## Background
A public grain reserve agency supplies its warehouses and port sheds with flour, seed and feed in sacks. The sacks arrive on pallets and are lifted onto conveyors by hand, which injures backs and limits the night shift. The agency is tendering for a depalletizing robot arm with a vacuum gripper. The control cabinet, fences and conveyors are separate lots.

## Goals
- Carry 180 kg at the tool flange. Reach 3.2 m nominal, from the swing axis to the flange centre.
- Lift closed paper and woven sacks of up to 50 kg, from 400 x 600 mm, with a holding force of at least twice their weight.
- Clear pallets that stand on the floor, stacked to 1.6 m, with sack centres 1.5 to 2.5 m from the swing axis. Carry the gripper 250 mm above the stack.
- Serve pallets and conveyors anywhere around the robot.
- Make a short vertical pick of at least 250 mm without moving the arm.
- Handle 450 sacks an hour with a 90° swing.

## Constraints
- 200 robots a year, at a production cost of about €60,000 each without the cabinet.
- Floor area at most 1.25 x 1.25 m, vacuum supply included. Total mass at most 2,000 kg.
- Supply: 400 V three-phase and air at 6 bar.
- Dusty sheds: joints and motors to IP65.
- Tool flange to ISO 9409-1-160-6-M10, so that warehouses can fit other tools.
- Seals, bearings and buffers must be catalogue items that can be changed on site.
- The maker has machining, gear cutting, grinding, sheet-metal, welding, moulding, painting and assembly shops. It buys castings, forgings, extrusions, heat treatment, plating, electronics, drives and fluid power.

# The design

## What the pallet asks of the arm

**1. An arm on a stand.** A gantry over pallets 2.5 m out on every side would need a frame over 5 m square, with posts in the forklifts' way. An arm leaves the floor open. I choose a 1,350 mm link and a 1,220 mm forearm, with a shoulder 350 mm out and a flange 280 mm ahead of the wrist pivot. With the link 5° above level and the forearm level, the reach is 350 + 1,345 + 1,220 + 280 = 3,195 mm.

To pass over the stack, the lip must rise to 1,850 mm. Drawn up, it hangs 930 mm under the flange, and the flange 250 mm under the wrist pivot, so the pivot must reach 3,030 mm. The forearm can rise only 25° with the tool upright. On the floor, the pivot would top out at 675 + 1,350 + 516 = 2,541 mm. A 1,000 mm pedestal solves this, and the blower stands inside it.

**2. Five driven axes.** Parallel rods could keep the tool level without a pitch motor, but they add exposed joints from shoulder to wrist in the dust. I drive the pitch axis and let the controller keep the flange level.

## Holding the load against gravity

**3. Drives.** Each axis has a servomotor with brake and a cycloidal reducer, whose bearings also carry the joint. Two motor families serve all five axes, for cost. Needs are at 180 kg and full reach; the arm's own share is estimated.

| Axis | Needed, N m | Motor x ratio, N m | Drive rated / peak, N m | Reducer rated, N m |
|---|---|---|---|---|
| A1 swing | acceleration only | 28 x 186.8 = 5,230 | 3,600 / 9,000 | 3,900 |
| A2 shoulder | 4,250 after balancing | 28 x 209 = 5,850 | 4,900 / 13,500 | 7,000 |
| A3 elbow | 2,650 load + 1,500 arm | 28 x 209 = 5,850 | 4,900 / 12,000 | 4,900 |
| A5 pitch | 494 load + 190 wrist | 7.5 x 121 = 908 | 750 / 2,200 | 1,225 |
| A6 turn | acceleration only | 7.5 x 81 = 610 | 500 / 1,500 | 980 |

The reducers' tilting ratings must still be confirmed with the supplier.

**4. A hydropneumatic counterbalance.** The payload alone loads the shoulder with 180 x 9.81 x 2.845 = 5,020 N m, more than the drive's rating. A cylinder with 63 mm bore and 35 mm rod pulls 2,155 mm² x 17.2 MPa = 37 kN. At full lean its lever is 213 mm, which gives 7.9 kN m. A coil spring that rises from 25 to 37 kN over the same 278 mm has a rate of 43 N/mm. In 28 mm wire wound to a mean diameter of 140 mm that takes about 51 turns, some 1,400 mm long when closed. The pins are at most 835 mm apart, so it does not fit.

**5. Iron near the base, aluminium further out.** Base, column and link arm are ductile iron; forearm and wrist housing are A356, because their weight acts far from the shoulder. The link is a hollow casting with 20 mm walls. Drive and balancer, at 44 kN in a quick stroke, can bend it with 13.5 + 9.4 = 22.9 kN m. A plain box of its middle size has a section modulus of 1.24 million mm³; with half of that lost to the bevels, the stress is about 37 MPa.

## Turning past a full circle

**6. A trailing stop.** A fixed dog and buffer allow less than 360°. The swing needs ±185°, so the column's dog pushes a loose stop 14° each way in a curved groove. It ends at ±187°. Shoulder and elbow have polyurethane caps on 30 mm pins, which take about 60 kN at peak torque, with a bending stress near 500 MPa; at full lean the 4,250 N m left after balancing raise this to 80 kN and 660 MPa at the shoulder.

## Gripping a leaking sack

**7. One wide suction head.** Forks need room beside a sack, and stacked sacks touch. A foam lip with 250 mm bore at 28 kPa holds 49,090 mm² x 0.028 = 1,370 N, or 2.8 times a 50 kg sack. A lip cut to our own drawing could come only from us, so it is 30 x 20 mm foam strip from the roll, bent round and glued on. The gaskets are foam strip too, or flat rings for DN 32 and DN 80 pipe flanges. A side-channel blower, rated 250 m³/h, is there for the leaks. It runs on, so a vent valve with a 62 mm passage drops the sack.

**8. A 300 mm slide in the tool.** A 63 mm air cylinder pulls 1,680 N; sack and head weigh about 740 N. Two 25.4 mm rods in ball bushes guide it. At 5 m/s² sideways, head and sack put about 1.0 kN on each lower bush, of 1.6 kN static rating. Tool programs must keep to that acceleration; what an emergency stop puts on the bushes has to be worked out.

**9. A tool frame from stock.** Slotted 45 x 90 profile and laser-cut plate need no patterns and let the camera and the air tube's clamp move along the rails. This serves the cost aim.

## Lines through moving joints

**10. Hollow swing and turn axes.** Cables and a fixed 50.8 mm suction pipe rise through A1; a swivel elbow keeps the hose from twisting. A conduit loops at shoulder and elbow and runs inside the link. A rotary feed-through takes power, data and air through A6. It fills the middle of the flange's pilot and stands 20 mm out, so a tool with a plain spigot can't sit there. For such tools an 84 mm spacer plate is kept on the blower's shelf, held by its own six screws. Feed-through, a 40 mm bend and half the 8 mm air tube need 20 + 40 + 4 = 64 mm, and its room is 66 mm deep. Leads and tube leave through a window in its side. Its far face has the standard's plain pilot, threads and pin hole, turned 15° to clear the screws. Panel wiring has slack in the base, so it can be serviced outside.

## Making
- **Large castings:** sand-cast, since 200 a year pays for patterns but not dies. They need draft, cored rooms and, except for the link arm, 4 mm of stock.
- **Link arm:** longer than our mills travel. Raised rings at both ends are ground in one clamping on the long-bed grinder, and jig-reamed dowels locate the carriers. This avoids buying a boring mill, but leaves only 0.45 mm of stock. On a bowed casting the rings may be ground up to 2 mm lower.
- **Pinions and centre wheels:** 42CrMo4, hobbed, hardened, with ground bores.
- **Balancer:** turned and milled steel; honed barrel, chromed rod.
- **Pedestal:** S235 tube and plate, welded. Its four pads are faced together afterwards, so that the base sits flat.
- **Suction drum:** laser-cut and rolled 5052, welded; foam strip glued on as its lip.
- **Spacer plate:** turned and milled 6061 aluminium.
- **Bought:** motors, reducers, bearings, shaft and hydraulic seals, gaskets, foam strip, accumulators, blower, air cylinders, solenoid valves, camera.

## Assembly
1. Weld the pedestal; fit blower, spacer plate and riser pipe.
2. Fit the A1 reducer to the column. Lay the trailing stop in the base and bolt the base underneath.
3. Lower this over the riser onto two locating pins; tighten eight M24 bolts and fit the stop cover.
4. Fit the swing motor, shoulder drive, link arm and empty counterbalance; then pump in the oil.
5. Build forearm and wrist aside and bolt them on.
6. Add tool frame, slide and head.
7. Lay harnesses and hoses, close the socket panel, fill with oil, zero the axes.

## Check against the brief
- **Payload 180 kg:** to be tested. On estimated arm weights, with the flange level and the load centred under it, A5 needs 684 of 750 N m. That margin is too thin for a guess, so the wrist's weight and centre must be worked out, as must the counterbalance's loss of pull in the cold. The reducers' tilting ratings are still open.
- **Reach 3.2 m nominal:** met, 3,195 mm.
- **Stack and distance:** met by the arm; at clearance height the flange still reaches 2.79 m, and a sack top 300 mm above the floor at 1.5 m bends the elbow to about 140° of its 155°. The suction hose's slack in that pose is to be tested.
- **All round:** met, ±185°.
- **Holding force:** met on a tight sack, 2.8 times, and the 312 mm rim fits on one 400 mm wide; woven sacks to be tested.
- **Short pick:** met, 300 mm.
- **450 sacks an hour:** not shown. The cycle at 5 m/s² has to be worked out against 3,600 / 450 = 8 s, then tested.
- **Floor area:** met, 1,118 mm square over the feet.
- **Mass:** met by estimate, 1,689 kg.
- **Supply:** met: motors and blower are 400 V types, and 6 bar gives the slide 1,680 N for 740 N.
- **Tool flange:** met. A tool with a plain spigot goes on the spacer plate, whose 5.5 kg come off the payload and leave 174 kg. A tool with a ring-shaped spigot of 86 mm bore, as our adapter has, and an opening of more than 40 mm behind it fits without the plate.
- **IP65:** to be tested; the motors' specification doesn't name it yet, and must.
- **Site spares:** missed in part. Shaft seals, ball bushes, buffers, foam strip and gaskets are catalogue items, but a joint's main bearings and oil seal come only with its reducer. Question to the buyer: may a whole reducer be the spare for its bearings and seal?
- **Cost:** not costed; it must be priced against €60,000 before release. Shared motors, stock profile, sand castings and the ground link serve it.

Weak spots: a link casting too bowed to clean up even 2 mm lower is scrap, so its flatness is still to be agreed with the foundry. The suction hose limits A6 to between −105° and 75°, which still lays a sack along any line.

One that I don't accept: the stops hold peak torque but not a crash at full speed, and are renewed after one. An arm that breaks through can hit someone or throw its load, so before release the stops must be made to catch it at full speed and load, even if that spends them. This is missed so far: each axis's energy at full speed and load has to be worked out, and buffers, pins, dogs and castings sized for it. The model still has the stops that hold only peak torque. So hard a halt can still tear a sack off the lip, so the installation manual must require fences, a separate lot, that hold a load thrown at the arm's full speed.

design.py (build123d, millimetres) builds the pieces and their assembly, and ends with product, the parts list, where each made piece names the folder of its shop programs. Its other words: bodies: what moves as one, the first standing still; joins: how the copies of a body hold; joints: a tree, each at 0 in the pose drawn; stops: copies that meet at the end of a range; loops: pins that close a linkage; couples: gears, screws, belts and cables; followers: pushed along until they touch; cables: drawn only; order: each copy with the way it comes from, and how far; show: about six seconds of the product at work; stands: false if it is held, hung or bolted down; mounted: what a wall, door or bench holds; pushed: stays until it is moved on; yearly: how many are made in a year; spec: the ratings, loads, sizes and flows of such a product; drives: what moves each axis; tools: tool points with their payload; harnesses: wires and cables with their ends, holds and runs, cut to length. Part 1 of 5:

FILE: design.py
"""Five-axis depalletizing robot, 180 kg and 3.2 m, on a pedestal, with a suction head for sacks."""

import math
from functools import cache
from typing import NamedTuple

from build123d import *


class Reducer(NamedTuple):
    """A two-stage cycloidal reducer. z = 0 is the mounting face of its case, and the output points to +z."""

    across: float
    pilot: float
    flange: float
    rear: float
    out: float
    carrier: float
    bore: float
    disc: float
    pins: int
    cam: float
    module: float
    sun: int
    planet: int
    planet_z: tuple
    case_screws: tuple  # thread, length, circle, count
    out_screws: tuple  # thread, length, circle, count in each of three groups, degrees between them
    motor_z: float
    rated: int  # N m
    kg: float


class Motor(NamedTuple):
    """A servomotor with brake and resolver. z = 0 is its flange face, and the shaft points to +z."""

    square: float
    length: float
    pilot: float
    circle: float
    flange: float
    screw: tuple
    shaft: tuple  # diameter, length
    key: tuple  # width, height over the axis
    draw_screw: int
    cap: tuple  # resolver cap: diameter, length
    seal: tuple  # lip seal on the pinion's hub: shaft, bore, width
    socket: int  # size of the round connectors
    name: str
    kg: float
    feed: tuple  # mm2 and amps of a phase, diameter of the cable
    split: float = 0.6  # the stator's bore, as a share of its outside


class Holes(NamedTuple):
    """Like holes, drilled into the plane "on" against its normal. d is the thread's size if they are tapped."""

    on: Plane
    at: list
    d: float
    depth: float
    tapped: float = 0
    reamed: bool = False
    pitch: float = 0


class Seat(NamedTuple):
    """Round milled recesses with their floor on the plane "on". cored: the cast hole in the middle; fit: H7, with a lead-in."""

    on: Plane
    d: float
    height: float
    at: list = ((0, 0),)
    cored: float = 0
    fit: bool = False


class Dog(NamedTuple):
    """A lug of the link arm, which meets the buffers of a hinge and carries its zeroing cartridge."""

    hinge: float
    angle: float
    radius: float  # of its inner face
    end: float  # y
    notch: float  # y of the face with the gauge notch


def polar(radius, degrees, about=(0, 0)):
    return about[0] + radius * math.cos(math.radians(degrees)), about[1] + radius * math.sin(math.radians(degrees))


def circle_of(across, count, first=0):
    return [polar(across / 2, first + 360 * k / count) for k in range(count)]


def beside_ray(degrees, gap, x):
    """y at x of the line that runs a gap to the left of a ray from the origin."""
    return x * math.tan(math.radians(degrees)) + gap / math.cos(math.radians(degrees))


def grid_of(xs, ys):
    return [(x, y) for x in xs for y in ys]


def mirrored(points):
    """The same points, on the plane that looks the other way."""
    return [(x, -y) for x, y in points]


def both(size):
    return -size, size


def facing(way, origin, x_dir=None):
    """The plane through origin that looks along a named axis."""
    normal = Vector(*((axis == way[1]) * (1 if way[0] == "+" else -1) for axis in "XYZ"))
    return Plane(origin, x_dir or ((0, 1, 0) if way[1] == "X" else (1, 0, 0)), normal)


def near(y):
    """Looks to -y; its coordinates are x and z."""
    return facing("-Y", (0, y, 0))


def far(y):
    """Looks to +y; its coordinates are x and -z."""
    return facing("+Y", (0, y, 0))


def above(z):
    return facing("+Z", (0, 0, z))


def below(z):
    """Looks down; its coordinates are x and -y."""
    return facing("-Z", (0, 0, z))


def behind(plane, z=0, at=(0, 0), turn=0):
    """The plane that looks the other way, from a point of this one."""
    return Plane(plane.location * Pos(*at, z) * Rot(0, 0, turn) * Rot(180, 0, 0))


def dog_gauge(dog):
    """The seat of a dog's zeroing cartridge, which leans outward so that the probe clears the link."""
    (x, z), (along, out) = polar(dog.radius + NOTCH_INSET, dog.angle, (dog.hinge, 0)), polar(1, GAUGE_LEAN)
    a, b = polar(out, dog.angle)
    return Plane((x, dog.notch, z), z_dir=(a, -along, b)).offset(GAUGE_REACH["long"])


MIDDLE = [(0, 0)]
PITCH = {3: 0.5, 4: 0.7, 5: 0.8, 6: 1, 8: 1.25, 10: 1.5, 12: 1.75, 16: 2, 20: 2.5, 24: 3}
CLEAR = {3: 3.4, 4: 4.5, 5: 5.5, 6: 6.6, 8: 9, 10: 11, 12: 13.5, 16: 17.5, 20: 22, 24: 26}
WIDE_CLEAR = {5: 5.8, 8: 10}
PILOT_PLAY = 0.08  # off each pilot, in its H7 seat
BOND_PLAY = 0.03  # off pins that are set in retaining compound
LEAD_IN = 1
DRAFT = 2
STOCK = 4  # on the machined faces of castings

# Axes. Every link has its own frame: x along the link, y along the hinges, with the link arm on the -y side.
STAND_HEIGHT = 1000
SHOULDER = (350, 675)
LINK_LENGTH = 1350
FOREARM_LENGTH = 1220
WRIST_OUT, WRIST_DOWN = 280, 250
POSE = {"A1": 102, "A2": -92, "A3": 76, "A5": 16, "A6": -15}
RANGE = {"A1": (-185, 185), "A2": (-140, -5), "A3": (0, 155), "A5": (-120, 25), "A6": (-350, 350)}
SPEED = {"A1": 137, "A2": 111, "A3": 119, "A5": 225, "A6": 321}
ZERO = {"A1": 180, "A2": -90, "A3": 40, "A5": 0, "A6": 0}  # here the pin of each zeroing cartridge drops into its notch
GAUGE_REACH, GAUGE_LEAN, NOTCH_INSET = {"short": 30, "long": 54}, 35, 9  # reach: from a cartridge's seat to the notch
BASE = Pos(0, 0, STAND_HEIGHT)  # its rear, with the sockets, is +x
COLUMN = BASE * Rot(0, 0, 180 + POSE["A1"])
LINK = COLUMN * Pos(SHOULDER[0], 0, SHOULDER[1]) * Rot(0, POSE["A2"], 0)
FOREARM = LINK * Pos(LINK_LENGTH, 0, 0) * Rot(0, POSE["A3"], 0)
WRIST = FOREARM * Pos(FOREARM_LENGTH, 0, 0) * Rot(0, POSE["A5"], 0)
TOOL = WRIST * Pos(WRIST_OUT, 0, -WRIST_DOWN) * Rot(0, 0, POSE["A6"])

# Drives: catalogue sizes of reducers and motors
A1_GEAR = Reducer(430, 360, 20, 48, 68, 316, 140, 20, 52, 40, 2, 84, 40, (-68, -50), (16, 45, 396, 18), (16, 60, 272, 5, 17), -190, 3900, 64)
A2_GEAR = Reducer(395, 353, 30, 55, 85, 310, 52, 24, 52, 50, 1.5, 17, 68, (63, 81), (12, 55, 374, 24), (16, 60, 262, 5, 13), -95, 7000, 82)
A3_GEAR = Reducer(334, 284, 26, 50, 75, 250, 52, 20, 52, 46, 1.5, 17, 68, (53, 71), (12, 50, 310, 20), (12, 50, 216, 5, 11.5), -105, 4900, 48)
A5_GEAR = Reducer(222, 186, 16, 30, 50, 164, 34, 11, 40, 28, 1.25, 17, 51, (35, 47), (8, 35, 204, 16), (10, 50, 140, 3, 22), -55, 1225, 14)
A6_GEAR = Reducer(250, 214, 14, 28, 42, 188, 66, 10, 40, 24, 1.25, 68, 36, (-39, -29), (8, 30, 232, 14), (10, 25, 130, 2, 30), -126, 980, 18)
MAIN_MOTOR = Motor(190, 265, 180, 215, 16, (12, 35), (32, 58), (10, 19), 8, (112, 36), (45, 62, 8), 23, "AC servomotor 400 V 5.5 kW 28 N m 4500 rpm with 24 V 50 N m brake and 4 V resolver", 25, (4, 16, 13))
SHOULDER_MOTOR = MAIN_MOTOR._replace(length=220, split=0.71, name=f"short {MAIN_MOTOR.name}", kg=23)  # a wider rotor gives the same torque from a shorter stack
ELBOW_MOTOR = MAIN_MOTOR._replace(screw=(12, 40))  # two diameters of thread in aluminium
WRIST_MOTOR = Motor(126, 190, 110, 130, 12, (8, 25), (19, 40), (6, 12), 5, (84, 28), (30, 47, 7), 17, "AC servomotor 400 V 2 kW 7.5 N m 4800 rpm with 24 V 12 N m brake and 4 V resolver", 9, (1, 5.5, 8.5))
A1_STAGE = dict(module=2, pinion=20, wheel=145, z=(-100, -80), way=-90, screws=(8, 30, 172, 6), seat=152, seal=(45, 62, 8), drain=[polar(105, 300)])  # offset spur stage
A6_STAGE = dict(module=1.5, pinion=30, wheel=110, z=(-61, -49), way=-15, screws=(5, 20, 89, 6), seat=76, seal=(50, 72, 8), drain=[polar(68, 105)])  # offset spur stage
BACKLASH = 0.12
MOTOR_SPIGOT = 3.5
SEAL_DEPTH = 19
SEAL_RINGS = {8: (8.2, 14, 1), 5: (5.2, 9, 1)}  # DIN 7603 in copper, under the heads of the pinions' draw screws
HEAVY_WASHER = (10.5, 25, 4)  # DIN 7349, under M10 heads on aluminium: tightened to 40 kN, they press with 100 MPa
DOWEL = (12, 28)  # ISO 2338

# End stops. They hold the drives' peak torques; after a crash at speed they are renewed.
BUFFER = (44, 40, 3)  # polyurethane cap at A2 and A3: diameter, height, thickness of its end
STOP_PIN = (30, 90)  # in the cap: 63 kN at the peak torque bend it with 520 MPa
STOP_PIN_DEPTH = STOP_PIN[1] + BUFFER[2] - BUFFER[1]
DOG = (42, 40)  # at its end, along and across the radius
STUD_BUFFER = (40, 20, 12)  # at A1 and A5, pressed on its face: diameter, height, length of its M8 stud

# The faces that take the reducers' cases, each in the frame of its casting; they look the way of the output
RING_Z = 258
A1_FACE = below(RING_Z)
A2_FACE = facing("-Y", (SHOULDER[0], -90, SHOULDER[1]))
A3_FACE = near(-160)
A5_FACE = facing("+Y", (FOREARM_LENGTH, 100, 0), (1, 0, 1))  # turned so that the motor's plugs face the window
A6_FACE = facing("-Z", (WRIST_OUT, 0, -190))
# The same faces, in the frame of the casting on the carrier
A2_ON_LINK = facing("-Y", (0, A2_FACE.origin.Y, 0), (0, 0, -1))
A3_ON_LINK = facing("-Y", (LINK_LENGTH, A3_FACE.origin.Y, 0), (0, 0, 1))
A5_ON_WRIST = far(A5_FACE.origin.Y)
CARRIER_WALL = {"A1": 34, "A2": 34, "A3": 30, "A5": 29, "A6": 7}  # under the heads of the carrier's screws

# Base
FOOT, FOOT_CORNER, FOOT_THICK = 754, 100, 28
FOOT_EDGE = FOOT / 2 - 3
FOOT_BOLTS = [(sx * a, sy * b) for a, b in ((262, 338), (338, 262)) for sx in (-1, 1) for sy in (-1, 1)]
FOOT_PINS = [(-300, 300), (300, -300)]
BASE_TOP, BASE_WALL = 196, 15
BASE_FLANKS = ((362, 175, 300), (245, 105, 212))  # at foot and top: half the width, half a side face, distance of the front's hollow from the axis
BASE_WINDOW, BASE_WINDOWS = (186, 78, 162), (135, 225)  # width, sill, head; in the two front corners
TOWER_HALF, TOWER_TOP, TOWER_FLOOR = 142, 322, 250
SOCKET_WAY = (156, 48, 204)  # opening in the tower's rear: width, sill, head
BASE_STUDS = grid_of([-30], (205, -205))  # under the roof
BASE_ROOF = RING_Z - A1_GEAR.out - CARRIER_WALL["A1"] - 3
A1_DRAIN = A1_FACE.offset(A1_GEAR.out + CARRIER_WALL["A1"])  # seat of the drain plug, reached through a window
SOCKET_FACE = facing("+X", (FOOT / 2 - 11, 0, 178))
SOCKET_SCREWS = grid_of(both(88), (-130, -50))
TOWER_SCREWS, TOWER_DOWELS, STOP_COVER, CARTRIDGE_AT = grid_of([286], both(127)) + grid_of([351], both(60)), grid_of([342], both(115)), 7.94, (254, 0)
A1_TUBE = (130, 122, 170, 6, 220)  # outside, bore, flange, its thickness, length
A1_TUBE_SEAL = (130, 160, 12)
A1_COLLAR = (A1_GEAR.bore, 3, 4)  # seals the tube in the carrier: diameter, cord of the O-ring, width of its groove

# Column
RING_TOP, GEAR_ROOM_TOP = 398, 372
NOTCH = (26, 187, 286, 318)  # width, radius of the back, sill, head
CHEEK_RADIUS, CHEEK_Y = 238, (-108, 15)
CHEEK_COLLAR = (446, 380, 44)  # round the A2 motor: outside and bore at its rim, and the rim's y
TAIL = (-433, 631)
BALANCER_Y, BALANCER_LEVER = -187, (26, 226)
TAIL_FACE = -141
TAIL_PIN = (40, 151, 62, 8, -0.03)  # diameter, length, head, its height, oversize
LEVER_PIN, LEVER_SEAT = (35, 87, 0.05), (31.98, 38)  # shank in the link: diameter, length, oversize; seat of the rod end, g6
LEVER_GROOVE = (30.3, 32.2, 33.8)  # DIN 471: root and ends
TAIL_WINDOW = (-62, 100, 424, 590)  # the conduit's way out: x and z
A1_DOG = (280, 44, RING_Z + 2, RING_Z + 42)  # radius, width, underside, top
TAIL_POCKET_END, ROOT_WALL = 120, 35  # from here on the cheek is a closed box: the peak torque of A1 tilts the A2 seat by 1.2 mrad, at 130 MPa
A2_BUFFERS = [polar(222, a, SHOULDER) for a in (-4, -166)]
SWIVEL_OUTLET = (-180, 520)  # x and z of the mouth of the suction line's elbow
COLUMN_STUDS = {"Conduit post": facing("+Z", (66, -140, RING_TOP + 6), (0, -1, 0)), "Cable post": facing("+Y", (-48, CHEEK_Y[0] + 20, 650), (0, 0, 1)),
                "Swivel clamp": facing("+Y", (-120, CHEEK_Y[0] + 20, SWIVEL_OUTLET[1])), "Hose clamp": facing("+Y", (-420, CHEEK_Y[1], 675), (-1, 0, 0))}
COLUMN_PLUGS, RING_PLUGS = circle_of(300, 2, 90), [(102, -132), (-140, 62)]  # oil of A2; filler and vent of A1
FILLER_PAD = (70, 140, -160)  # on the ring's shoulder: x, and y of its round end

# Link arm. Rows: x, lower and upper z, near and far y, and the shares of depth and width that the near and far bevels take.
LINK_ROWS = [(0, -205, 205, -372, -215, 0.4, 0.16, 0.5, 0.08), (130, -196, 196, -416, -216, 0.5, 0.32, 0.55, 0.12), (260, -174, 174, -430, -218, 0.55, 0.44, 0.6, 0.16),
             (450, -150, 150, -435, -222, 0.58, 0.52, 0.6, 0.2), (700, -133, 133, -434, -226, 0.6, 0.56, 0.6, 0.22), (950, -128, 128, -422, -232, 0.62, 0.52, 0.6, 0.2),
             (1150, -141, 141, -394, -240, 0.6, 0.38, 0.55, 0.14), (1260, -156, 156, -365, -244, 0.5, 0.24, 0.5, 0.1), (1350, -162, 162, -338, -245, 0.4, 0.14, 0.5, 0.08)]
LINK_TIPS = ((-290, -215), (-292, -245))  # near and far y at the two round ends
LINK_PARTING, LINK_WALL = -268, 20
LINK_POCKETS = ((300, 122), (250, 104))  # at A2 and A3: diameter, and where the hood begins
LINK_HUBS = (346, 284)
LINK_LUG = (96, -290, -208)  # for the counterbalance's pin: diameter, near and far face
LINK_DOGS = A2_DOG, A3_DOG = Dog(0, 203, 203, -113, CHEEK_Y[0]), Dog(LINK_LENGTH, 0, 173, -176, -172)
A2_NOTCH, A3_NOTCH = [polar(A2_DOG.radius + NOTCH_INSET, A2_DOG.angle - ZERO["A2"], SHOULDER)], [polar(A3_DOG.radius + NOTCH_INSET, ZERO["A3"])]
# The link is longer than the mills travel. So its hubs have flat rings, faced together in one clamping on the long-bed grinder,
# and a round and a diamond dowel each, reamed through one jig, in place of bored pilots, so that the casting's length doesn't matter
# Rings and screw pads are raised, and their height is no fit: on a bowed casting the rings go up to 2 lower and the pads 1.5, until they clean up.
# The carriers' threads and the gaps at the dogs have that much to spare, and the jigs and the lever pin are set from the rings.
HUB_RELIEF, LINK_STOCK = 3, 0.45  # of the cast faces round rings and pads; on a true casting
LINK_STUDS = [((290, 40), -436), ((1110, 20), -407)]  # hose stand-offs
LINK_CLAMPS = [((50, 0), -240), ((LINK_LENGTH - 55, 0), -272)]  # conduit clamps in the pockets
LINK_EARTH = ((-35, 60), -240)

# Forearm
FOREARM_ROWS = [(0, -190, 190, -164, -45, 0.2, 0.08, 0.4, 0.08), (200, -178, 168, -166, -42, 0.3, 0.2, 0.4, 0.14), (400, -118, 128, -168, -26, 0.4, 0.34, 0.45, 0.26),
                (600, -80, 116, -168, -10, 0.42, 0.38, 0.45, 0.34), (800, -64, 128, -168, 6, 0.42, 0.38, 0.42, 0.36), (950, -76, 144, -166, 38, 0.45, 0.36, 0.32, 0.3),
                (1080, -116, 146, -166, 74, 0.45, 0.28, 0.14, 0.12), (1220, -136, 136, -166, 82, 0.45, 0.24, 0.05, 0.04)]
FOREARM_TIPS = ((-164, -45), (-166, 82))
FOREARM_PARTING, FOREARM_WALL = -85, 15
POD_FACE, POD_BORE, POD_FLOOR = 78, 214, -150
POD_SLOT = (-122, -20, -95, 45)  # in the tip's front: y and z
POD_WINDOW = (1035, 48, 110, 84)  # in the near side: x, z, length, height
POD_CAP = facing("-Y", (1100, -161, -62))
ADAPTER_FLANGE, ADAPTER_SCREWS = 264, (10, 65, 240, 8)
CUP_DOWEL, CUP_DOWEL_AT = (10, 60), polar(ADAPTER_SCREWS[2] / 2, -102)  # clocks gear cup and stop ring
STOP_RING = (223, 19.05)  # steel, under the gear cup's screws: bore, thickness
STOP_RING_FACE = facing("-Y", (FOREARM_LENGTH, A5_FACE.origin.Y + STOP_RING[1], 0))
A3_BUFFERS = [polar(200, a) for a in (-15, 170)]
FOREARM_EAR, EAR_END = (110, -205), -246
FOREARM_STUDS = [(450, 58), (860, 74), (335, 60)]  # two twin clamps and a conduit clamp
FOREARM_PLUGS = [(-113, 0), (0, 113)]
FOREARM_PAD = A3_DOG.notch
CORE_HOLE = (330, 0, 90, -38)  # in the far side, under a cover: x, z, diameter, y of the cover's seat
COVER_FACE = facing("+Y", (CORE_HOLE[0], CORE_HOLE[3], CORE_HOLE[1]))
COVER, COVER_SCREWS = (136, 6.35), circle_of(116, 4, 45)

# Wrist housing
BARREL, BARREL_X, BARREL_Z = 324, WRIST_OUT + 30, (-252, -66)  # it stands ahead of A6, so that it takes in the motor
BARREL_SEAM, BARREL_FLANK = -200, 11  # z of the fine step round it; degrees by which its near flank runs in toward the forearm
WRIST_CHEEK_RADIUS, WRIST_CHEEK_Y = 110, (138, 185)
WRIST_PARTING = -122
WRIST_ROOM_TOP, WRIST_WALL = -121, 16
WRIST_STUD = facing("+Z", (190, -72, BARREL_Z[1]))
WRIST_GATE = facing("+Y", (170, WRIST_CHEEK_Y[1] - 2, WRIST_PARTING))  # spot face where the metal was poured in
WRIST_PLUGS = [facing("+Z", (WRIST_OUT - 10, 76, BARREL_Z[1] - 2)), *(facing("+Y", (x, WRIST_CHEEK_Y[1] - 5, z)) for x, z in (polar(68, 30), polar(68, -90)))]  # filler of A6; filler and drain of A5
WRIST_BOSS = (34, 50)  # on the near flank: diameter, and how far behind the round
A5_STOPS = (((160, -66), 90, RANGE["A5"][0] - 3), ((109, -149), 194.5, RANGE["A5"][1] + 3))  # where the barrel meets a buffer: x and z, the way that it looks, A5
A5_GAUGE = facing("+Y", (0, STOP_RING_FACE.origin.Y + GAUGE_REACH["long"], -146))
A6_TUBE = (60, 54, 84, 4, 140)
A6_TUBE_SEAL, A6_COLLAR = (60, 80, 8), (A6_GEAR.bore, 2, 2.65)
FEED_THROUGH = (50, 44, -20, 192)  # rotary feed-through in the tube: diameter, flats, ends
FEED_FLANGE, FEED_SCREWS = (84, 4, 8), circle_of(72, 2)  # its rotor's flange: diameter and faces
TORQUE_ARM = 3.04
FLANGE = (200, 18, 100, 160)  # ISO 9409-1-160-6-M10: outside, thickness, pilot, bolt circle
A6_NOTCH = facing("+Y", (0, FLANGE[0] / 2, 14))
A6_GAUGE = Plane(Pos(WRIST_OUT, 0, -WRIST_DOWN) * A6_NOTCH.offset(GAUGE_REACH["long"]).location)

# Pedestal and blower
STAND, TUBE, TUBE_WALL = 1000, 152.4, 6.35
STAND_PLATE, STAND_HOLE = 25.4, 90
STAND_PAD = (-55, 32, 85, 6)  # under each corner of the foot, from its pin: ends along the diagonal, half the width, thickness
STAND_TOP = STAND_HEIGHT - STAND_PAD[3]
STAND_FOOT = (270, 19.05)
LOWER_RAIL_TOP = 495
LEG_AT = (STAND - TUBE) / 2
SHELF = (560, 900, 12.7)
BLOWER = Pos(-205, -180, LOWER_RAIL_TOP - TUBE)
BLOWER_AXIS = 156
BLOWER_BOLTS = grid_of((110, 250), both(128))
FILTER_AT, FILTER_TOP = (0, 240), 315
RISER = (50.8, 1.6, -75, 450)  # the suction line's fixed pipe on the A1 axis: diameter, wall, ends
RISER_FLANGE, RISER_SCREWS = (150, 7.94), circle_of(124, 4, 45)
RISER_SLEEVE = 40  # length of the rubber sleeve that brings the riser's foot up to the hose's bore

# Socket panel and resolver box, in the coordinates of SOCKET_FACE
PANEL = (196, 284, 7.94)
PANEL_SOCKETS = {"power": (0, -62), "data": (-54, -110), "tool": (-18, -110), "camera": (18, -110), "air": (54, -110)}
GLANDS, GLAND = grid_of(range(-55, 56, 22), [2]), (12, 5.6, 20)  # thread, bore, height
EARTH_AT = (64, -33)
HOOD = (160, 150, 60, 6)  # width, height, depth, wall
HOOD_FLANGE = (196, 156, 10)
HOOD_AT, HOOD_GAP = 52, 1.25  # the gap is its gasket, squeezed
HOOD_SCREWS = grid_of(both(89), (HOOD_AT - 63, HOOD_AT + 63))
BOARD = (136, 84, 1.6)
BOARD_AT, BOARD_LIFT = 74, 10
BOARD_HOLES = grid_of((-63, 0, 63), both(37))
RESOLVER_PLUGS = grid_of(range(-48, 49, 24), [26])
RESOLVER_NETS = ("EXC_P", "EXC_N", "{}_SIN_P", "{}_SIN_N", "{}_COS_P", "{}_COS_N", "{}_TEMP", "GND")

# Trailing stop of A1. It runs round the A1 axis in a greased groove, so its blade stands square in the dog's path wherever it was left.
# From either side the dog takes it along, flank on flank, until one of its two buffers meets a cheek of the tower
STOP_GROOVE = (236, 276, TOWER_FLOOR - 16)  # radii of its flanks, z of its floor
STOP_SHOE, STOP_PLAY = 7, 0.4  # degrees that it fills of the groove, each way; play there, and under the cover
STOP_BLADE = (228, 326, 26, TOWER_FLOOR + 4, A1_DOG[3] - 1)  # x of nose and heel, thickness, underside, top
STOP_LEAD = 7  # degrees that the stop runs ahead of the dog
STOP_TRAVEL = RANGE["A1"][1] + 2 - 180 + STOP_LEAD  # degrees each way
STOP_ROOM = (268, 316, 334)  # x of the cheeks' two ends, and of the rear wall
STOP_BUFFER_AT = (305, 277)  # x and z
STOP_BUFFERS = [facing(way, (STOP_BUFFER_AT[0], y, STOP_BUFFER_AT[1])) for way, y in zip(("-Y", "+Y"), both(STOP_BLADE[2] / 2))]

# Counterbalance: z runs from the rear pivot along the rod, y along the pivot
CYLINDER = (76.2, 63, 44, 398)  # barrel: outside, bore, ends
BARREL_RING = (66, 2)
BLOCK = 88.9
MANIFOLD = (280, 392, 63.5)  # length, rear face, thickness
OIL_WAY = MANIFOLD[1] + 18
COUPLINGS = grid_of(both(90), [OIL_WAY])  # to bleed at the top, and to fill or let down at the bottom
TIE_RODS, TIE_ROD_LENGTH = grid_of(both(33), both(33)), 435
EYE_FACE = 50
NEEDLE_BEARING = (52, 36)  # outside, width; it runs on the tail pin
EYE_SEAT, EYE_SHOULDER = (NEEDLE_BEARING[0] - 0.03, NEEDLE_BEARING[1] + 2), 44  # seats of the needle bearings, N6: diameter and depth; the bore between them
ACCUMULATORS, ACCUMULATOR_SEAT = [(-114, 0), (114, 0)], below(MANIFOLD[1] + 0.5)
BONDED_SEALS = {16: (16.7, 24, 1.5), 18: (18.7, 26, 1.5)}
PISTON_ROD = (34.96, 385)  # f7
ROD_NECK = (33, 367, 371, 30)  # diameter, ends of the cone that leads the seals on, spanner flats
ROD_THREAD = (27, 2, 35)
PISTON = (62.6, -38, 6)  # z = 0 is the rod's end
PISTON_SOCKET, PISTON_WEB = 38.1, 18  # round the rod's end, for an O-ring; under the screw's head
PISTON_GROOVE = (53, -17, -9)  # ISO 5597, for the U-cup: root and ends
GUIDE_GROOVES = ((60, -33, -27.4), (60, -3.6, 2))  # for guide tape
ROD_END = (32, 80, 70, 28, 38)  # ISO 8132: bore and width of the ball, from there to the rod, head, its width, shank
ROD_SEAL, ROD_SEAL_AT = (45, 7), 26  # seat of the rod seal, and of the wiper; from the manifold's rear
ROD_BUSH = (35, 39, 20)  # ISO 3547
ROD_WAY = 25.4 * (1 + 25 / 64)  # behind the rod seal, whose heel bridges 0.2 a side

# Tool frame; z = 0 is the robot's flange
ADAPTER, ADAPTER_ACROSS, ADAPTER_WEB = 18, 236, 7
SPACER = (84, 66, 15, 15)  # plate for other tools: thickness, depth of its room, metal under its washers, degrees that its far face is turned
SPACER_WINDOW, SPACER_AT = (276, 36, -64, -24), (120, 200)  # way, width, ends; its place on the blower's shelf
FRAME_BOLTS, FRAME_DOWEL = [polar(106, side * a) for side in both(1) for a in (70, 90, 110)], [(-106, 0)]  # a straight driver reaches them beside the guide plate
FRAME = (178, 180, -545)  # half its length, half its inner width, underside
TOP_PLATE, SIDE_PLATE, BAND = 12.7, 9.53, (12.7, 115)
FRAME_TOP = -ADAPTER - TOP_PLATE
PROFILE, RAIL_LENGTH = (45, 90), 1300
SLOT_Z = (FRAME[2] + PROFILE[0] / 2, FRAME[2] + 1.5 * PROFILE[0])
CROSS_X = FRAME[0] - PROFILE[0] / 2
ANGLE, ANGLE_HOLES = (88.9, 9.525), (30, 72)
TOP_SCREWS = (-130, -45, 45, 130)
BAND_SCREWS = (FRAME_TOP - 35, FRAME_TOP - 90)
SIDE_SLOTS = [(-100, -150), (-100, -310)]
SIDE_WAY = (-45, -90, 30)
TOOL_STUD, RAIL_STUD = (90, -162), (-370, PROFILE[0] / 2 - FRAME[1])
RAIL_SCREW = (-490, -RAIL_STUD[1])  # under the near rail
LIFT_VALVE_AT, THROTTLES_AT = (-35, -205), [(-55, -400), (10, -385)]
VALVE_SCREWS, THROTTLE_SCREWS = grid_of(both(18), [0]), grid_of([0], both(14))
JUNCTION_BOX = (60, 140, 40, -440, -215)  # x, inner y and z
CAMERA = (208, 296, 20, 415, 120)  # it lies across the far rail, close to the frame: x, y, height
CAMERA_HEAD = (250, 48)  # outside the rail: y where it begins, and how far it hangs down
CAMERA_PLATE = (184, 320, 92, 222, 4.76)  # between it and the rail: x, y, thickness
CAMERA_SCREWS = grid_of((228, 276), (104, 210))
CAMERA_RAIL_SCREWS = grid_of((196, 308), [FRAME[1] - PROFILE[0] / 2])
CAMERA_SOCKET = facing("+Z", (252, 200, CAMERA[4]))

# Head slide: ISO 15552 cylinder 63 x 300
LIFT = dict(bore=63, stroke=300, square=75, length=421, cap=40.5, screws=56.5, collar=45, rod=20, shoulder=37, thread=32)
GUIDE_PLATE = (85, 19.05)  # half its width, thickness
GUIDE_X, GUIDE_ROD = 100, (25.4, 585)
BUSH = (39.69, 57.15)  # ball bush for a 1 inch shaft
BUSH_HOUSING, BUSH_PILOT = (63.5, 195, 51), 14  # diameter, length, bolt circle; the lower bush stands so far into the guide plate
ROD_CLAMP = (54, 8, 42, 36)  # square flange, its thickness, hub, height
COUPLING, COUPLING_FLANGE, COUPLING_SCREWS = 50, (70, 15), grid_of([0], both(25))
LIFT_SWITCHES = (70, 350)
ROD_PLATE = (280, 140, 19.05)
HEAD_TOP = FRAME[2] - LIFT["shoulder"] - LIFT["stroke"] - COUPLING

# Suction head
NECK = (139.7, 80, 88)  # square, height, bore
NECK_SCREWS = grid_of(both(56), both(56))
GASKET = 2
LID_TOP, LID = HEAD_TOP - ROD_PLATE[2] - NECK[1] - GASKET, 9.53
DRUM = (260, 160, 3.04)  # diameter, height, wall
RIM = (312, 214, 6.35)
RIM_TOP = LID_TOP - LID - DRUM[1]
LIP = (250, 20)  # bore, height
DRUM_BAND, DRUM_BANDS_AT = (16, 2.28, 310), (98, 120)  # height, thickness, degrees; over the rim
GRID, GRID_SCREWS = (246, 4.76), circle_of(230, 4, 45)
INLET = (63.5, 3.175, 110)  # pipe: diameter, wall, length
INLET_HEIGHT = 38
HOSE = 76

# Vent valve, in a frame of its own whose x points from the drum's axis to the valve
VENT_WAY = 268
VENT = TOOL * Rot(0, 0, VENT_WAY)
VENT_X, VENT_BORE = 228, 66
VENT_STROKE, VENT_LIFT = 20, 18  # of the cylinder, and of the poppet, which seats before the piston does
VENT_CYLINDER = (25, 32, 50)  # bore, thickness, width
VENT_BLOCK = (DRUM[0] / 2 + 16, VENT_X + 52, 90, 118)  # x, width, height
VENT_BOTTOM = LID_TOP - LID - VENT_BLOCK[3]
VENT_FOOT = (VENT_X + 44, 82, 56)  # the block's narrower lower part: outer end, width, height
VENT_SHOULDER = facing("+Z", (VENT_X + 19, 0, VENT_BOTTOM + 92))  # the outer end steps down to here
VENT_BLEED = [(10, 0)]  # on the shoulder: a screw that sets how much air leaks in, for thin sacks
BLEED_INLET = (5, 8)  # the air's way in from the far side, which the screw's tip covers: diameter, depth under the shoulder
VENT_PORT = facing("+X", (0, 0, VENT_BOTTOM + 55))
VENT_SCREWS = grid_of((VENT_BLOCK[0] + 22, VENT_X + 8), both(32))
VENT_PAD = [(VENT_BLOCK[0] + x, -VENT_BOTTOM - z) for x, z in ((3, 59), (80, 59), (106, 82), (76, 87), (56, 110), (38, 92), (3, 92))]  # raised, round the gauge ports on the near side
VENT_PAD_FACE = far(VENT_BLOCK[2] / 2 + 5)
VENT_PLUGS = grid_of((VENT_BLOCK[0] + 54, VENT_BLOCK[0] + 18), [-VENT_BOTTOM - 74])
STALK = (25, 20, 12, 16)  # diameter, spigots, length of the lower one, seat of the cylinder's collar
VENT_CYLINDER_Z = (LID_TOP + 156, LID_TOP + 248)
CYLINDER_SCREWS = grid_of([VENT_X], both(19))
SWITCH_AT = (104, 12)  # radius and angle
HEAD_VALVE_AT = (82, 160)
POST_FACE = facing("+X", (VENT_X - VENT_CYLINDER[1] / 2, 0, LID_TOP))
POST_SCREWS = {"valve": [(HEAD_VALVE_AT[0], HEAD_VALVE_AT[1] + x) for x, _ in VALVE_SCREWS], "splitter": [(96, 45), (96, 100)]}

# Clamps: bore and height over the casting
CONDUIT, CABLE_SET = 45, 26
CLAMPS = {"Conduit post": [(CONDUIT, 86)], "Conduit clamp": [(CONDUIT, 40)], "Cable post": [(CABLE_SET, 130)],
          "Cable clamp": [(CABLE_SET, 40)], "Arm set clamp": [(29, 40)], "Wrist clamp": [(30, 44)], "Cover post": [(30, 100)], "Tool clamp": [(21, 40)], "Tube clamp": [(8, 18)],
          "Swivel clamp": [(INLET[0], 88)], "Hose clamp": [(HOSE, 90)], "Twin clamp": [(CONDUIT, 38), (HOSE, 104)]}
TWIN_LEAN = 70  # the hose's ring is turned up about the conduit's, so that the hose rides above the forearm
CLAMP_TURNS = {"base": (10, -10), "link": (0, 45), "wrist": 75, "tool": 25}

# Features. Each adds to, or cuts from, the part that is being built.


def rod(d, z0, z1, at=MIDDLE, on=Plane.XY, mode=Mode.ADD):
    add([on * Solid.make_cylinder(d / 2, abs(z1 - z0), Plane((x, y, min(z0, z1)))) for x, y in at], mode=mode)


def bore(d, z0, z1, at=MIDDLE, on=Plane.XY):
    rod(d, z0, z1, at, on, Mode.SUBTRACT)


def outline(corners, radius=0):
    """A face inside corners (x, y), or (x, y, radius) where a corner has a radius of its own."""
    with BuildSketch() as sketch:
        with BuildLine():
            Polyline([c[:2] for c in corners], close=True)
        make_face()
        for corner in corners:
            if r := corner[2] if len(corner) > 2 else radius:
                fillet(sketch.vertices().sort_by_distance((*corner[:2], 0))[0], r)
    return sketch.sketch.face()


def oblong(x0, x1, y0, y1, radius=0):
    return outline([(x0, y0), (x1, y0), (x1, y1), (x0, y1)], radius)


def arc_strip(inner, outer, degrees, radius):
    """Part of a ring, so many degrees each way from +x, with round corners."""
    with BuildSketch() as strip:
        Circle(outer)
        Circle(inner, mode=Mode.SUBTRACT)
        add(outline([(0, 0), *(polar(2 * outer, 180 + a) for a in both(degrees))]), mode=Mode.INTERSECT)
        fillet(strip.vertices(), radius)
    return Rot(0, 0, 180) * strip.sketch.face()


def hexagon(across_flats):
    return outline(circle_of(across_flats / math.cos(math.pi / 6), 6))


def prism(face, z0, z1, on=Plane.XY, mode=Mode.ADD):
    extrude(on.offset(z0) * face, z1 - z0, on.z_dir, mode=mode)


def block(x0, x1, y0, y1, z0, z1, radius=0, on=Plane.XY, mode=Mode.ADD):
    prism(oblong(x0, x1, y0, y1, radius), z0, z1, on, mode)


def turned(profile, on=Plane.XY, mode=Mode.ADD):
    """Revolves corners (diameter, z), or (diameter, z, radius), about the plane's normal."""
    face = Plane.XZ * outline([(d / 2, *rest) for d, *rest in profile])
    revolve(on * face, Axis(on.origin, on.z_dir), mode=mode)


def tapered(levels, on=Plane.XY, mode=Mode.ADD):
    """Straight flanks between faces, given as (z, face)."""
    add(on * Solid.make_loft([Pos(0, 0, z) * face.outer_wire() for z, face in levels], ruled=True), mode=mode)


def core_size(holes):
    return round(holes.d - (holes.pitch or PITCH[holes.d]) + 0.001, 1) if holes.tapped else holes.d


def drill(*groups):
    for holes in groups:
        core = core_size(holes)
        thread = [(holes.d, -holes.tapped), (core, -holes.tapped)] if 0 < holes.tapped < holes.depth else []
        wall = core if thread else holes.d
        with BuildPart() as hole:
            turned([(0, 0), (holes.d, 0), *thread, (wall, -holes.depth), (0, -holes.depth - 0.3 * core)])
        add([holes.on * (Pos(x, y) * hole.part.solid()) for x, y in holes.at], mode=Mode.SUBTRACT)


def tapped(on, at, d, length):
    """Blind threads for screws that go in by length."""
    return Holes(on, at, d, length + 5 * PITCH[d], length + 2 * PITCH[d])


def dowel_holes(on, at, length=DOWEL[1] / 2, d=DOWEL[0]):
    return Holes(on, at, d, length + 3, reamed=True)


def gauge_hole(on, thread=15):
    return Holes(on, MIDDLE, 8, GAUGE_REACH["long"] - 2, thread)


def gauge_notch(on, at=MIDDLE):
    return Holes(on, at, 6, 0.5)


def stop_pin_seats(on, at):
    return [Seat(on, 70, STOCK, at), Seat(on.offset(-STOP_PIN_DEPTH), STOP_PIN[0], STOP_PIN_DEPTH, at, fit=True)]


def gear_face(module, teeth):
    """Involute teeth of 20 degrees, one of them on +x."""
    pitch = module * teeth / 2
    base, root, tip = pitch * math.cos(math.radians(20)), pitch - 1.25 * module, pitch + module
    involute = lambda r: math.tan(a := math.acos(min(base / r, 1))) - a
    half = lambda r: math.degrees((math.pi * module / 2 - BACKLASH) / (2 * pitch) + involute(pitch) - involute(r))
    foot, step, edges = max(base, root), 360 / teeth, []
    for k in range(teeth):
        at = lambda r, side, k=k: polar(r, k * step + side * half(r))
        for side in (-1, 1):
            edges.append(Edge.make_three_point_arc(at(foot, side), at((foot + tip) / 2, side), at(tip, side)))
            edges += [Edge.make_line(at(root, side), at(foot, side))] if foot > root else []
        edges += [Edge.make_line(at(tip, -1), at(tip, 1)), Edge.make_line(at(root, 1), at(root, -1, k + 1))]
    return Face(Wire(edges))


def machine(cuts):
    for cut in cuts:
        if isinstance(cut, Holes):
            drill(cut)
        elif cut.fit:
            for x, y in cut.at:
                turned([(0, 0), (cut.d, 0), (cut.d, cut.height - LEAD_IN), (cut.d + 2 * LEAD_IN, cut.height), (0, cut.height)], Plane(cut.on.location * Pos(x, y)), Mode.SUBTRACT)
        else:
            bore(cut.d, 0, cut.height, cut.at, cut.on)


def round_face(d, at=(0, 0)):
    return Face(Wire.make_circle(d / 2, Plane((*at, 0))))


def boss(d, top, root, at=MIDDLE, on=Plane.XY, draft=DRAFT, mode=Mode.ADD):
    """Cast bosses or core prints of diameter d at their top, which widen toward their root."""
    height, way = abs(top - root), math.copysign(1, root - top)
    add([on * Solid.make_cone(d / 2, d / 2 + height * math.tan(math.radians(draft)), height, Plane((x, y, top), z_dir=(0, 0, way))) for x, y in at], mode=mode)


def drafted(face, y, parting, radii):
    """A cast wall with the outline face (x, z) from y[0] to y[1], with draft both ways from the parting and rounded edges."""
    with BuildPart() as wall:
        for end in y:
            extrude(near(parting) * face, abs(end - parting), (0, math.copysign(1, end - parting), 0), taper=DRAFT)
        for side, radius in zip((0, -1), radii):
            fillet(wall.faces().sort_by(Axis.Y)[side].edges(), radius)
    add(wall.part)


def bevelled_section(row, parting, blend):
    """A link's section across x: a box with four bevels and blended creases, and draft from the parting."""
    x, z0, z1, y_near, y_far, *shares = row
    middle, half, sides = (z0 + z1) / 2, (z1 - z0) / 2, []
    for y, deep, wide in ((y_near, *shares[:2]), (y_far, *shares[2:])):
        crease = y + (parting - y) * deep
        flank = half - abs(crease - parting) * math.tan(math.radians(DRAFT))
        sides.append([(crease, flank), (y, flank * (1 - wide))])
    upper = [*sides[0][::-1], (parting, half), *sides[1]]
    corners = [Vector(x, y, middle + z) for y, z in upper] + [Vector(x, y, middle - z) for y, z in upper[::-1]]
    cut = lambda a, b: a + (b - a) * (blend / (blend / 0.42 + (b - a).length))
    edges, ends = [], []
    for k, corner in enumerate(corners):
        if k % 5 == 2:
            ends.append((corner, corner))
        else:
            ends.append((cut(corner, corners[k - 1]), cut(corner, corners[(k + 1) % 10])))
    for k, (start, end) in enumerate(ends):
        edges += [Edge.make_bezier(start, corners[k], end)] if k % 5 != 2 else []
        edges.append(Edge.make_line(end, ends[(k + 1) % 10][0]))
    return Wire(edges)


def flowing(rows, parting, blend, count=34):
    """A loft through the rows, taken at even steps along curves that never overshoot them."""
    steps = [math.hypot(b[0] - a[0], b[2] - a[2]) for a, b in zip(rows, rows[1:])]
    rates = [[(v - u) / h for u, v in zip(a, b)] for a, b, h in zip(rows, rows[1:], steps)]
    slopes = [rates[0], *([2 * p * q / (p + q) if p * q > 0 else 0 for p, q in zip(a, b)] for a, b in zip(rates, rates[1:])), rates[-1]]
    sections = []
    for i in range(count):
        s, k = i * sum(steps) / (count - 1), 0
        while k < len(steps) - 1 and s > steps[k]:
            s, k = s - steps[k], k + 1
        t, h = s / steps[k], steps[k]
        row = [(1 + 2 * t) * (1 - t) ** 2 * a + t * (1 - t) ** 2 * h * p + t * t * (3 - 2 * t) * b + t * t * (t - 1) * h * q for a, b, p, q in zip(rows[k], rows[k + 1], slopes[k], slopes[k + 1])]
        sections.append(bevelled_section(row, parting, blend))
    return Solid.make_loft(sections)


def with_round_ends(rows, tips):
    """The rows, closed at each end by a half round about that end's hinge."""
    ends = []
    for (x, _, radius, *rest), tip, way in zip((rows[0], rows[-1]), tips, (-1, 1)):
        spots = [polar(1, a) for a in (75, 60, 45, 32, 20, 9)]
        ends.append([(x + way * radius * c, -radius * s, radius * s, *(y + (t - y) * c for y, t in zip(rest, tip)), *rest[2:]) for c, s in spots])
    return [*ends[0][::-1], *rows, *ends[1]]


def hollow_rows(rows, wall):
    return [(x, z0 + wall, z1 - wall, y_near + wall, y_far - wall, *shares) for x, z0, z1, y_near, y_far, *shares in rows]


# Reducers, bought: case with its ring of pins, carrier, main bearings, seal, crankshafts with their planets, discs


def pin_circle(gear):
    return round(0.88 * gear.pilot)


def pin_size(gear):
    return round(1.3 * pin_circle(gear) / gear.pins)


def throw(gear):
    return round(0.3 * pin_circle(gear) / gear.pins, 1)


def crank_circle(gear):
    return gear.module * (gear.sun + gear.planet)


def disc_room(gear):
    return gear.flange / 2 - gear.disc, gear.flange / 2 + gear.disc


def main_bearing(gear):
    """Bore, outside diameter and width."""
    return round(0.82 * gear.pilot), round(0.94 * gear.pilot), round(0.055 * gear.pilot)


def case_bolts(gear):
    return circle_of(*gear.case_screws[2:], 180 / gear.case_screws[3])


def out_bolts(gear):
    circle, count, step = gear.out_screws[2:]
    return [polar(circle / 2, group + step * (k - (count - 1) / 2)) for group in (30, 150, 270) for k in range(count)]


def carrier_dowels(gear):
    return [polar(round(0.62 * crank_circle(gear)), a) for a in (30, 150)]


def cranks(gear):
    return circle_of(crank_circle(gear), 3, 90)


def ratio(gear):
    return 1 + gear.pins * gear.planet / gear.sun


def make_reducer_case(gear):
    (low, high), (_, seat, _), pilot, front = disc_room(gear), main_bearing(gear), gear.pilot - PILOT_PLAY, gear.out - 9
    with BuildPart() as case:
        turned([(seat, -gear.rear), (pilot - 2, -gear.rear), (pilot, 1 - gear.rear), (pilot, 0), (gear.across, 0), (gear.across, gear.flange - 1), (gear.across - 2, gear.flange),
                (pilot, gear.flange), (pilot, front - 2), (pilot - 4, front), (seat, front), (seat, high), (pin_circle(gear), high), (pin_circle(gear), low), (seat, low)])
        rod(pin_size(gear), low, high, circle_of(pin_circle(gear), gear.pins))
        turned([(pilot - 4.6, -12), (pilot, -12), (pilot, -8), (pilot - 4.6, -8)], mode=Mode.SUBTRACT)  # O-ring groove
        bore(CLEAR[gear.case_screws[0]], 0, gear.flange, case_bolts(gear))
    return case.part


def sun_bearing(stage):
    return stage["seat"] - 0.04, 1.25 * stage["seat"], round(stage["seat"] / 8)


def make_reducer_carrier(gear, stage=None):
    (low, high), (seat, _, width), across = disc_room(gear), main_bearing(gear), gear.carrier - PILOT_PLAY
    with BuildPart() as carrier:
        turned([(gear.bore, high), (seat, high), (seat, high + width), (across, high + width), (across, gear.out - 1), (across - 2, gear.out), (gear.bore, gear.out)])
        rod(gear.cam - 2 * throw(gear) - 1, low, high, circle_of(crank_circle(gear), 3, 30))  # posts
        turned([(gear.bore, low), (seat, low), (seat, low - width), (across, low - width), (across, -gear.rear), (gear.bore, -gear.rear)])
        bore(0.75 * gear.cam + 0.1, -gear.rear, high + width, cranks(gear))
        if gear.planet_z[0] > 0:
            bore(gear.module * (gear.planet + 2) + 3, gear.planet_z[0] - 1, gear.out, cranks(gear))
            bore(0.75 * gear.cam + 0.1, high, gear.out, cranks(gear))
            bore(DOWEL[0] + 0.04, gear.out - DOWEL[1] / 2 - 1, gear.out, carrier_dowels(gear))
        if stage:
            _, outside, width = sun_bearing(stage)
            bore(outside, -gear.rear, width - gear.rear)
            bore(outside - 8, -gear.rear, width + 4 - gear.rear)
            bore(10, high, gear.out, stage["drain"])  # oil way
        bore(gear.out_screws[0], gear.out - out_thread(gear), gear.out, out_bolts(gear))
    return carrier.part


def out_thread(gear):
    return 2 * gear.out_screws[0]


def make_bearing(inside, outside, width):
    """A ball bearing on z = 0, with its shields sunk between the rings."""
    ring = (outside - inside) * 0.3
    with BuildPart() as bearing:
        turned([(inside, 0), (inside + ring, 0), (inside + ring, 1), (outside - ring, 1), (outside - ring, 0), (outside, 0),
                (outside, width), (outside - ring, width), (outside - ring, width - 1), (inside + ring, width - 1), (inside + ring, width), (inside, width)])
    return bearing.part


def make_lip_seal(shaft, outside, width):
    """A rotary shaft seal on z = 0, open toward +z."""
    third = (outside - shaft) / 3
    with BuildPart() as seal:
        turned([(shaft + 1, 0), (outside, 0), (outside, width), (outside - third, width), (outside - third, 2), (shaft + third, 2), (shaft + third, width - 1), (shaft, width - 1), (shaft, width - 2.5)])
    return seal.part


def oil_seal_room(gear):
    """Between the front main bearing and the case's mouth."""
    start = disc_room(gear)[1] + main_bearing(gear)[2]
    return start, min(start + 8, gear.out - 9)


def make_reducer_seal(gear):
    start, end = oil_seal_room(gear)
    return make_lip_seal(gear.carrier - PILOT_PLAY, main_bearing(gear)[1], end - start)


def make_o_ring(inside, cord):
    with BuildPart() as ring:
        Torus((inside + cord) / 2, cord / 2)
    return ring.part


def make_reducer_crank(gear):
    (low, high), middle = disc_room(gear), gear.flange / 2
    with BuildPart() as crank:
        rod(0.75 * gear.cam, min(1 - gear.rear, gear.planet_z[0]), max(high + main_bearing(gear)[2] - 0.1, gear.planet_z[1]))
        rod(gear.cam, middle, high - 0.1, [(throw(gear), 0)])
        rod(gear.cam, low + 0.1, middle, [(-throw(gear), 0)])
    return crank.part


def make_reducer_planet(gear):
    with BuildPart() as planet:
        prism(gear_face(gear.module, gear.planet), *gear.planet_z)
        bore(0.75 * gear.cam, *gear.planet_z)
    return planet.part


def make_reducer_disc(gear):
    radius, e, count, points = pin_circle(gear) / 2, throw(gear), 8 * (gear.pins - 1), []
    for k in range(count):
        turn = 360 * k / count
        pin = Vector(polar(radius, turn)) - Vector(polar(e, gear.pins * turn))
        normal = Vector(polar(radius, turn)) - Vector(polar(e * gear.pins, gear.pins * turn))
        points.append(pin - normal.normalized() * (pin_size(gear) / 2 + 0.25))
    with BuildPart() as disc:
        with BuildSketch(Plane.XY.offset(0.5)):
            with BuildLine():
                for k in range(0, count, 8):
                    ThreePointArc(points[k - 1], points[k], points[k + 1])  # hollow
                    ThreePointArc(points[k + 1], points[k + 4], points[k + 7])  # lobe
            make_face()
            Circle(gear.bore / 2 + e, mode=Mode.SUBTRACT)
            with PolarLocations(crank_circle(gear) / 2, 6, 30):
                Circle(gear.cam / 2 + 0.05, mode=Mode.SUBTRACT)
        extrude(amount=gear.disc - 1)
    return disc.part


def make_reducer_sun(gear, stage):
    """The hollow input gear, with a flange and a spigot for the centre wheel."""
    (thread, _, circle, count), (journal, _, width) = stage["screws"], sun_bearing(stage)
    with BuildPart() as sun:
        prism(gear_face(gear.module, gear.sun), gear.planet_z[0] - 1, gear.planet_z[1])
        rod(circle + 2 * thread, stage["z"][1], gear.planet_z[0] - 1)
        rod(journal, stage["z"][0] + 1, width + 3 - gear.rear)
        for z in (-gear.rear - 2.05, width + 0.05 - gear.rear):
            rod(journal + 5, z, z + 2)  # shoulder and retaining ring
        bore(gear.bore, stage["z"][0], 0)
        bore(thread, stage["z"][1], gear.planet_z[0] - 1, circle_of(circle, count))
    return sun.part


# Servomotors, bought: frame, stator, rotor, two bearings, brake, resolver


def motor_rooms(motor):
    """Where the winding begins and ends, and where the brake's room ends, along z."""
    end = motor.cap[1] - motor.length
    return -motor.flange - 12, round(0.68 * end), end + 16

def motor_bearing(motor):
    return {32: (35, 72, 14), 19: (20, 47, 14)}[motor.shaft[0]]


def motor_sockets(motor):
    """Mouths of the angled power and resolver sockets, which stand on the +y side and look to +x."""
    end = motor.cap[1] - motor.length
    return (32, motor.square / 2 + 22, end + 62), (32, motor.square / 2 + 22, end + 20)


def motor_bolts(motor, about=(0, 0)):
    return [polar(motor.circle / 2, 45 + 90 * k, about) for k in range(4)]


def make_motor_frame(motor):
    half, end, (front, _, rear), (shaft, seat, width) = motor.square / 2, motor.cap[1] - motor.length, motor_rooms(motor), motor_bearing(motor)
    notch = motor.circle / 2 * math.sqrt(0.5) - motor.screw[0]
    cross = lambda h: outline([p for a, b in ((1, 1), (-1, 1), (-1, -1), (1, -1)) for p in [(a * h, b * notch), (a * notch, b * notch), (a * notch, b * h)][::a * b]], 4)
    with BuildPart() as frame:
        block(-half, half, -half, half, -motor.flange, 0, 10)
        prism(cross(half), end, -motor.flange)
        for z in (front - 8, end + 84):
            prism(oblong(*both(half + 1), *both(half + 1)) - oblong(*both(half - 1.5), *both(half - 1.5)), z, z + 2, mode=Mode.SUBTRACT)  # seams of the end shields
        turned([(0, end), (motor.cap[0], end), (motor.cap[0] - 4, -motor.length, 6), (0, -motor.length)])
        rod(motor.pilot - PILOT_PLAY, 0, MOTOR_SPIGOT)
        for x, y, z in motor_sockets(motor):
            block(-14, 14, half, y + 14, z - 14, z + 14, 3)
            rod(motor.socket, 0, -20, on=facing("+X", (x, y, z)))
        bore(motor_stator(motor), rear, front)
        bore(seat, front, front + width)
        bore(seat, rear - width, rear)
        bore(shaft + 1, end - 4, MOTOR_SPIGOT)
        bore(56, 4 - motor.length, end - 4)
        bore(CLEAR[motor.screw[0]], -motor.flange, 0, motor_bolts(motor))
    return frame.part


def motor_stator(motor):
    return round(0.76 * motor.circle)


def make_ring(inside, outside, z0, z1):
    with BuildPart() as ring:
        rod(outside, z0, z1)
        bore(inside, z0, z1)
    return ring.part


def make_motor_stator(motor):
    (front, back, _), outside = motor_rooms(motor), motor_stator(motor)
    inside = round(motor.split * outside)
    with BuildPart() as stator:
        turned([(inside + 6, front), (outside - 8, front), (outside - 8, front - 14), (outside, front - 14), (outside, back + 14), (outside - 8, back + 14),
                (outside - 8, back), (inside + 6, back), (inside + 6, back + 14), (inside, back + 14), (inside, front - 14), (inside + 6, front - 14)])
    return stator.part


def make_motor_brake(motor):
    _, back, rear = motor_rooms(motor)
    return make_ring(motor_bearing(motor)[0] + 10.2, motor_stator(motor), rear, back - 3)


def make_motor_resolver(motor):
    return make_ring(41, 56, 6 - motor.length, motor.cap[1] - motor.length - 4)


def make_motor_rotor(motor):
    (front, back, rear), (journal, _, _), (d, length), (key, top) = motor_rooms(motor), motor_bearing(motor), motor.shaft, motor.key
    with BuildPart() as rotor:
        turned([(0, length), (d - 2, length), (d - 0.02, length - 1), (d - 0.02, 5), (journal, 5), (journal, 8 - motor.length), (0, 8 - motor.length)])
        rod(journal + 10, rear, front)
        rod(round(motor.split * motor_stator(motor)) - 2, back + 14, front - 14)  # magnets
        rod(40, 8 - motor.length, motor.cap[1] - motor.length - 6)  # resolver rotor
        block(0, top, *both(key / 2 - 0.01), 9, length - 14)
        bore(motor.draw_screw, length - 26, length)
    return rotor.part


# Pinions and centre wheels, in the coordinates of their motor and of their reducer


def pinion_profile(motor, module, teeth, z, hub):
    """Outside of the blank, from the hub's end: the seal runs on the hub, and the neck lets the hob run out."""
    tip, neck = module * (teeth + 2), min(math.floor(module * (teeth - 2.5) - 0.5), hub - 4)
    hub_end = motor.shaft[1] + 6 if neck < 2 * motor.shaft[0] else 30
    return [(hub - 2, 6), (hub, 8), (hub, hub_end), (neck, hub_end), (neck, z[0] - (tip - neck) * 0.7), (tip, z[0]), (tip, z[1])]


def make_pinion(motor, module, teeth, z, hub):
    (d, length), (key, top), hole = motor.shaft, motor.key, WIDE_CLEAR[motor.draw_screw]
    profile = pinion_profile(motor, module, teeth, z, hub)
    with BuildPart() as pinion:
        turned([(hole, z[1]), (hole, length), (d, length), (d, 6.5), (d + 1, 6), *profile])
        prism(oblong(-40, 40, -40, 40) - gear_face(module, teeth), profile[-3][1], z[1], mode=Mode.SUBTRACT)
        block(0, top + 0.3, *both(key / 2), 6, length - 10, mode=Mode.SUBTRACT)  # keyway to DIN 6885
    return pinion.part


def pinion_of(gear, motor, stage=None):
    """Motor, module, teeth, the ends of the teeth, and the hub's diameter."""
    module, teeth, z = (stage["module"], stage["pinion"], stage["z"]) if stage else (gear.module, gear.sun, gear.planet_z)
    return motor, module, teeth, (z[0] - gear.motor_z, z[1] - gear.motor_z), input_seal(motor, stage)[0]


def input_seal(motor, stage=None):
    return stage["seal"] if stage else motor.seal


def wheel_holes(stage):
    thread, _, circle, count = stage["screws"]
    return [Holes(above(stage["z"][1]), circle_of(circle, count), CLEAR[thread], stage["z"][1] - stage["z"][0] + 1)]


def make_centre_wheel(stage):
    with BuildPart() as wheel:
        prism(gear_face(stage["module"], stage["wheel"]), *stage["z"])
        machine([Seat(above(stage["z"][0]), stage["seat"], stage["z"][1] - stage["z"][0], fit=True)])
        drill(*wheel_holes(stage))
    return wheel.part


def make_a1_pinion():
    return make_pinion(*pinion_of(A1_GEAR, MAIN_MOTOR, A1_STAGE))


def make_arm_pinion():
    """For A2 and A3."""
    return make_pinion(*pinion_of(A2_GEAR, MAIN_MOTOR))


def make_a5_pinion():
    return make_pinion(*pinion_of(A5_GEAR, WRIST_MOTOR))


def make_a6_pinion():
    return make_pinion(*pinion_of(A6_GEAR, WRIST_MOTOR, A6_STAGE))


def make_a1_centre_wheel():
    return make_centre_wheel(A1_STAGE)


def make_a6_centre_wheel():
    return make_centre_wheel(A6_STAGE)


def motor_face(face, gear, stage=None):
    """The face of a casting that takes the motor, from the face that takes the reducer."""
    at = polar(stage["module"] * (stage["pinion"] + stage["wheel"]) / 2, stage["way"]) if stage else (0, 0)
    return behind(face, gear.motor_z, at, stage["way"] if stage else 0)


def case_seat(face, gear):
    """Pilot bore and threads for a reducer's case."""
    thread, length = gear.case_screws[:2]
    return [Seat(face.offset(-gear.rear - 2), gear.pilot, gear.rear + 2, cored=gear.pilot - 3 * STOCK, fit=True), tapped(face, case_bolts(gear), thread, length - gear.flange)]


def motor_seat(face, motor, depth, stage=None):
    """Pilot, seal seat, way for the pinion and threads for a motor."""
    hub, seal, _ = input_seal(motor, stage)
    return [Seat(face.offset(-5), motor.pilot, 5, fit=True), Seat(face.offset(-SEAL_DEPTH), seal, SEAL_DEPTH - 5, fit=True), Seat(face.offset(-depth), hub + 3, depth - SEAL_DEPTH),
            tapped(face, motor_bolts(motor), motor.screw[0], motor.screw[1] - motor.flange)]


def carrier_seat(face, gear, boss, wall, spot, over=2 * STOCK + 1):
    """Faced boss, pilot recess, screw holes and spot faces for a reducer's carrier."""
    on, thread = behind(face, gear.out), gear.out_screws[0]
    return [Seat(on.offset(6), boss + 16, 2 * STOCK + 1), Seat(on, gear.carrier, 6, fit=True), Holes(on, mirrored(out_bolts(gear)), CLEAR[thread], wall + over),
            Seat(face.offset(gear.out + wall), spot, 2 * STOCK + 1, out_bolts(gear))]


# Castings. Each is its outer form, less its cores, less what is machined.


def casting(form, cores, cuts):
    with BuildPart() as piece:
        add(form)
        for core in cores:
            add(core, mode=Mode.SUBTRACT)
        machine(cuts)
    return piece.part


def base_plan(z, inset=0):
    """The base's eight flanks at a height, with the hollow between the two front ribs."""
    t = (z - FOOT_THICK) / (BASE_TOP - FOOT_THICK)
    wide, side, hollow = (a + (b - a) * t for a, b in zip(*BASE_FLANKS))
    mouth, wide, side, hollow = side - 42, wide - inset, side - 0.4 * inset, hollow - inset
    front = [(-hollow, side + wide - hollow - 1)] if inset else [(-wide, side), (-wide, mouth), (-hollow, mouth - 22)]
    half = [(wide, side), (side, wide), (-side, wide), *front]
    return outline(half + mirrored(half[::-1]), 22)


@cache
def base_form():
    half, corner, waist = FOOT / 2, FOOT / 2 - FOOT_CORNER, BASE_FLANKS[0][2] + 16
    side = [(half, corner), (corner, half), (-corner, half), (-half, corner), (-half, 140), (-waist, 100)]
    with BuildPart() as form:
        extrude(above(-STOCK) * outline(side + mirrored(side[::-1]), 25), FOOT_THICK + STOCK, (0, 0, 1), taper=DRAFT)
        tapered([(FOOT_THICK - 2, base_plan(FOOT_THICK)), (BASE_TOP + STOCK, base_plan(BASE_TOP))])
        tapered([(z, oblong(170 + inset, half - 1 - inset / 3, inset - TOWER_HALF - 16, TOWER_HALF + 16 - inset, 24)) for z, inset in ((20, 0), (TOWER_TOP + STOCK, 16))])
        (front, end, rear), face = STOP_ROOM, STOP_BLADE[2] / 2 + STUD_BUFFER[1] - 0.5  # the half is the cheek's draft
        room = [(100, 190), (front, 190), *((x, beside_ray(STOP_TRAVEL, face, x)) for x in (front, end)), (rear, 50)]
        extrude(above(TOWER_FLOOR) * outline(room + mirrored(room[::-1]), 5), 80, (0, 0, 1), taper=-DRAFT, mode=Mode.SUBTRACT)  # for the dog and the trailing stop
        boss(A1_GEAR.across + 12, BASE_TOP + STOCK, TOWER_TOP + 20, mode=Mode.SUBTRACT)
    return form.part
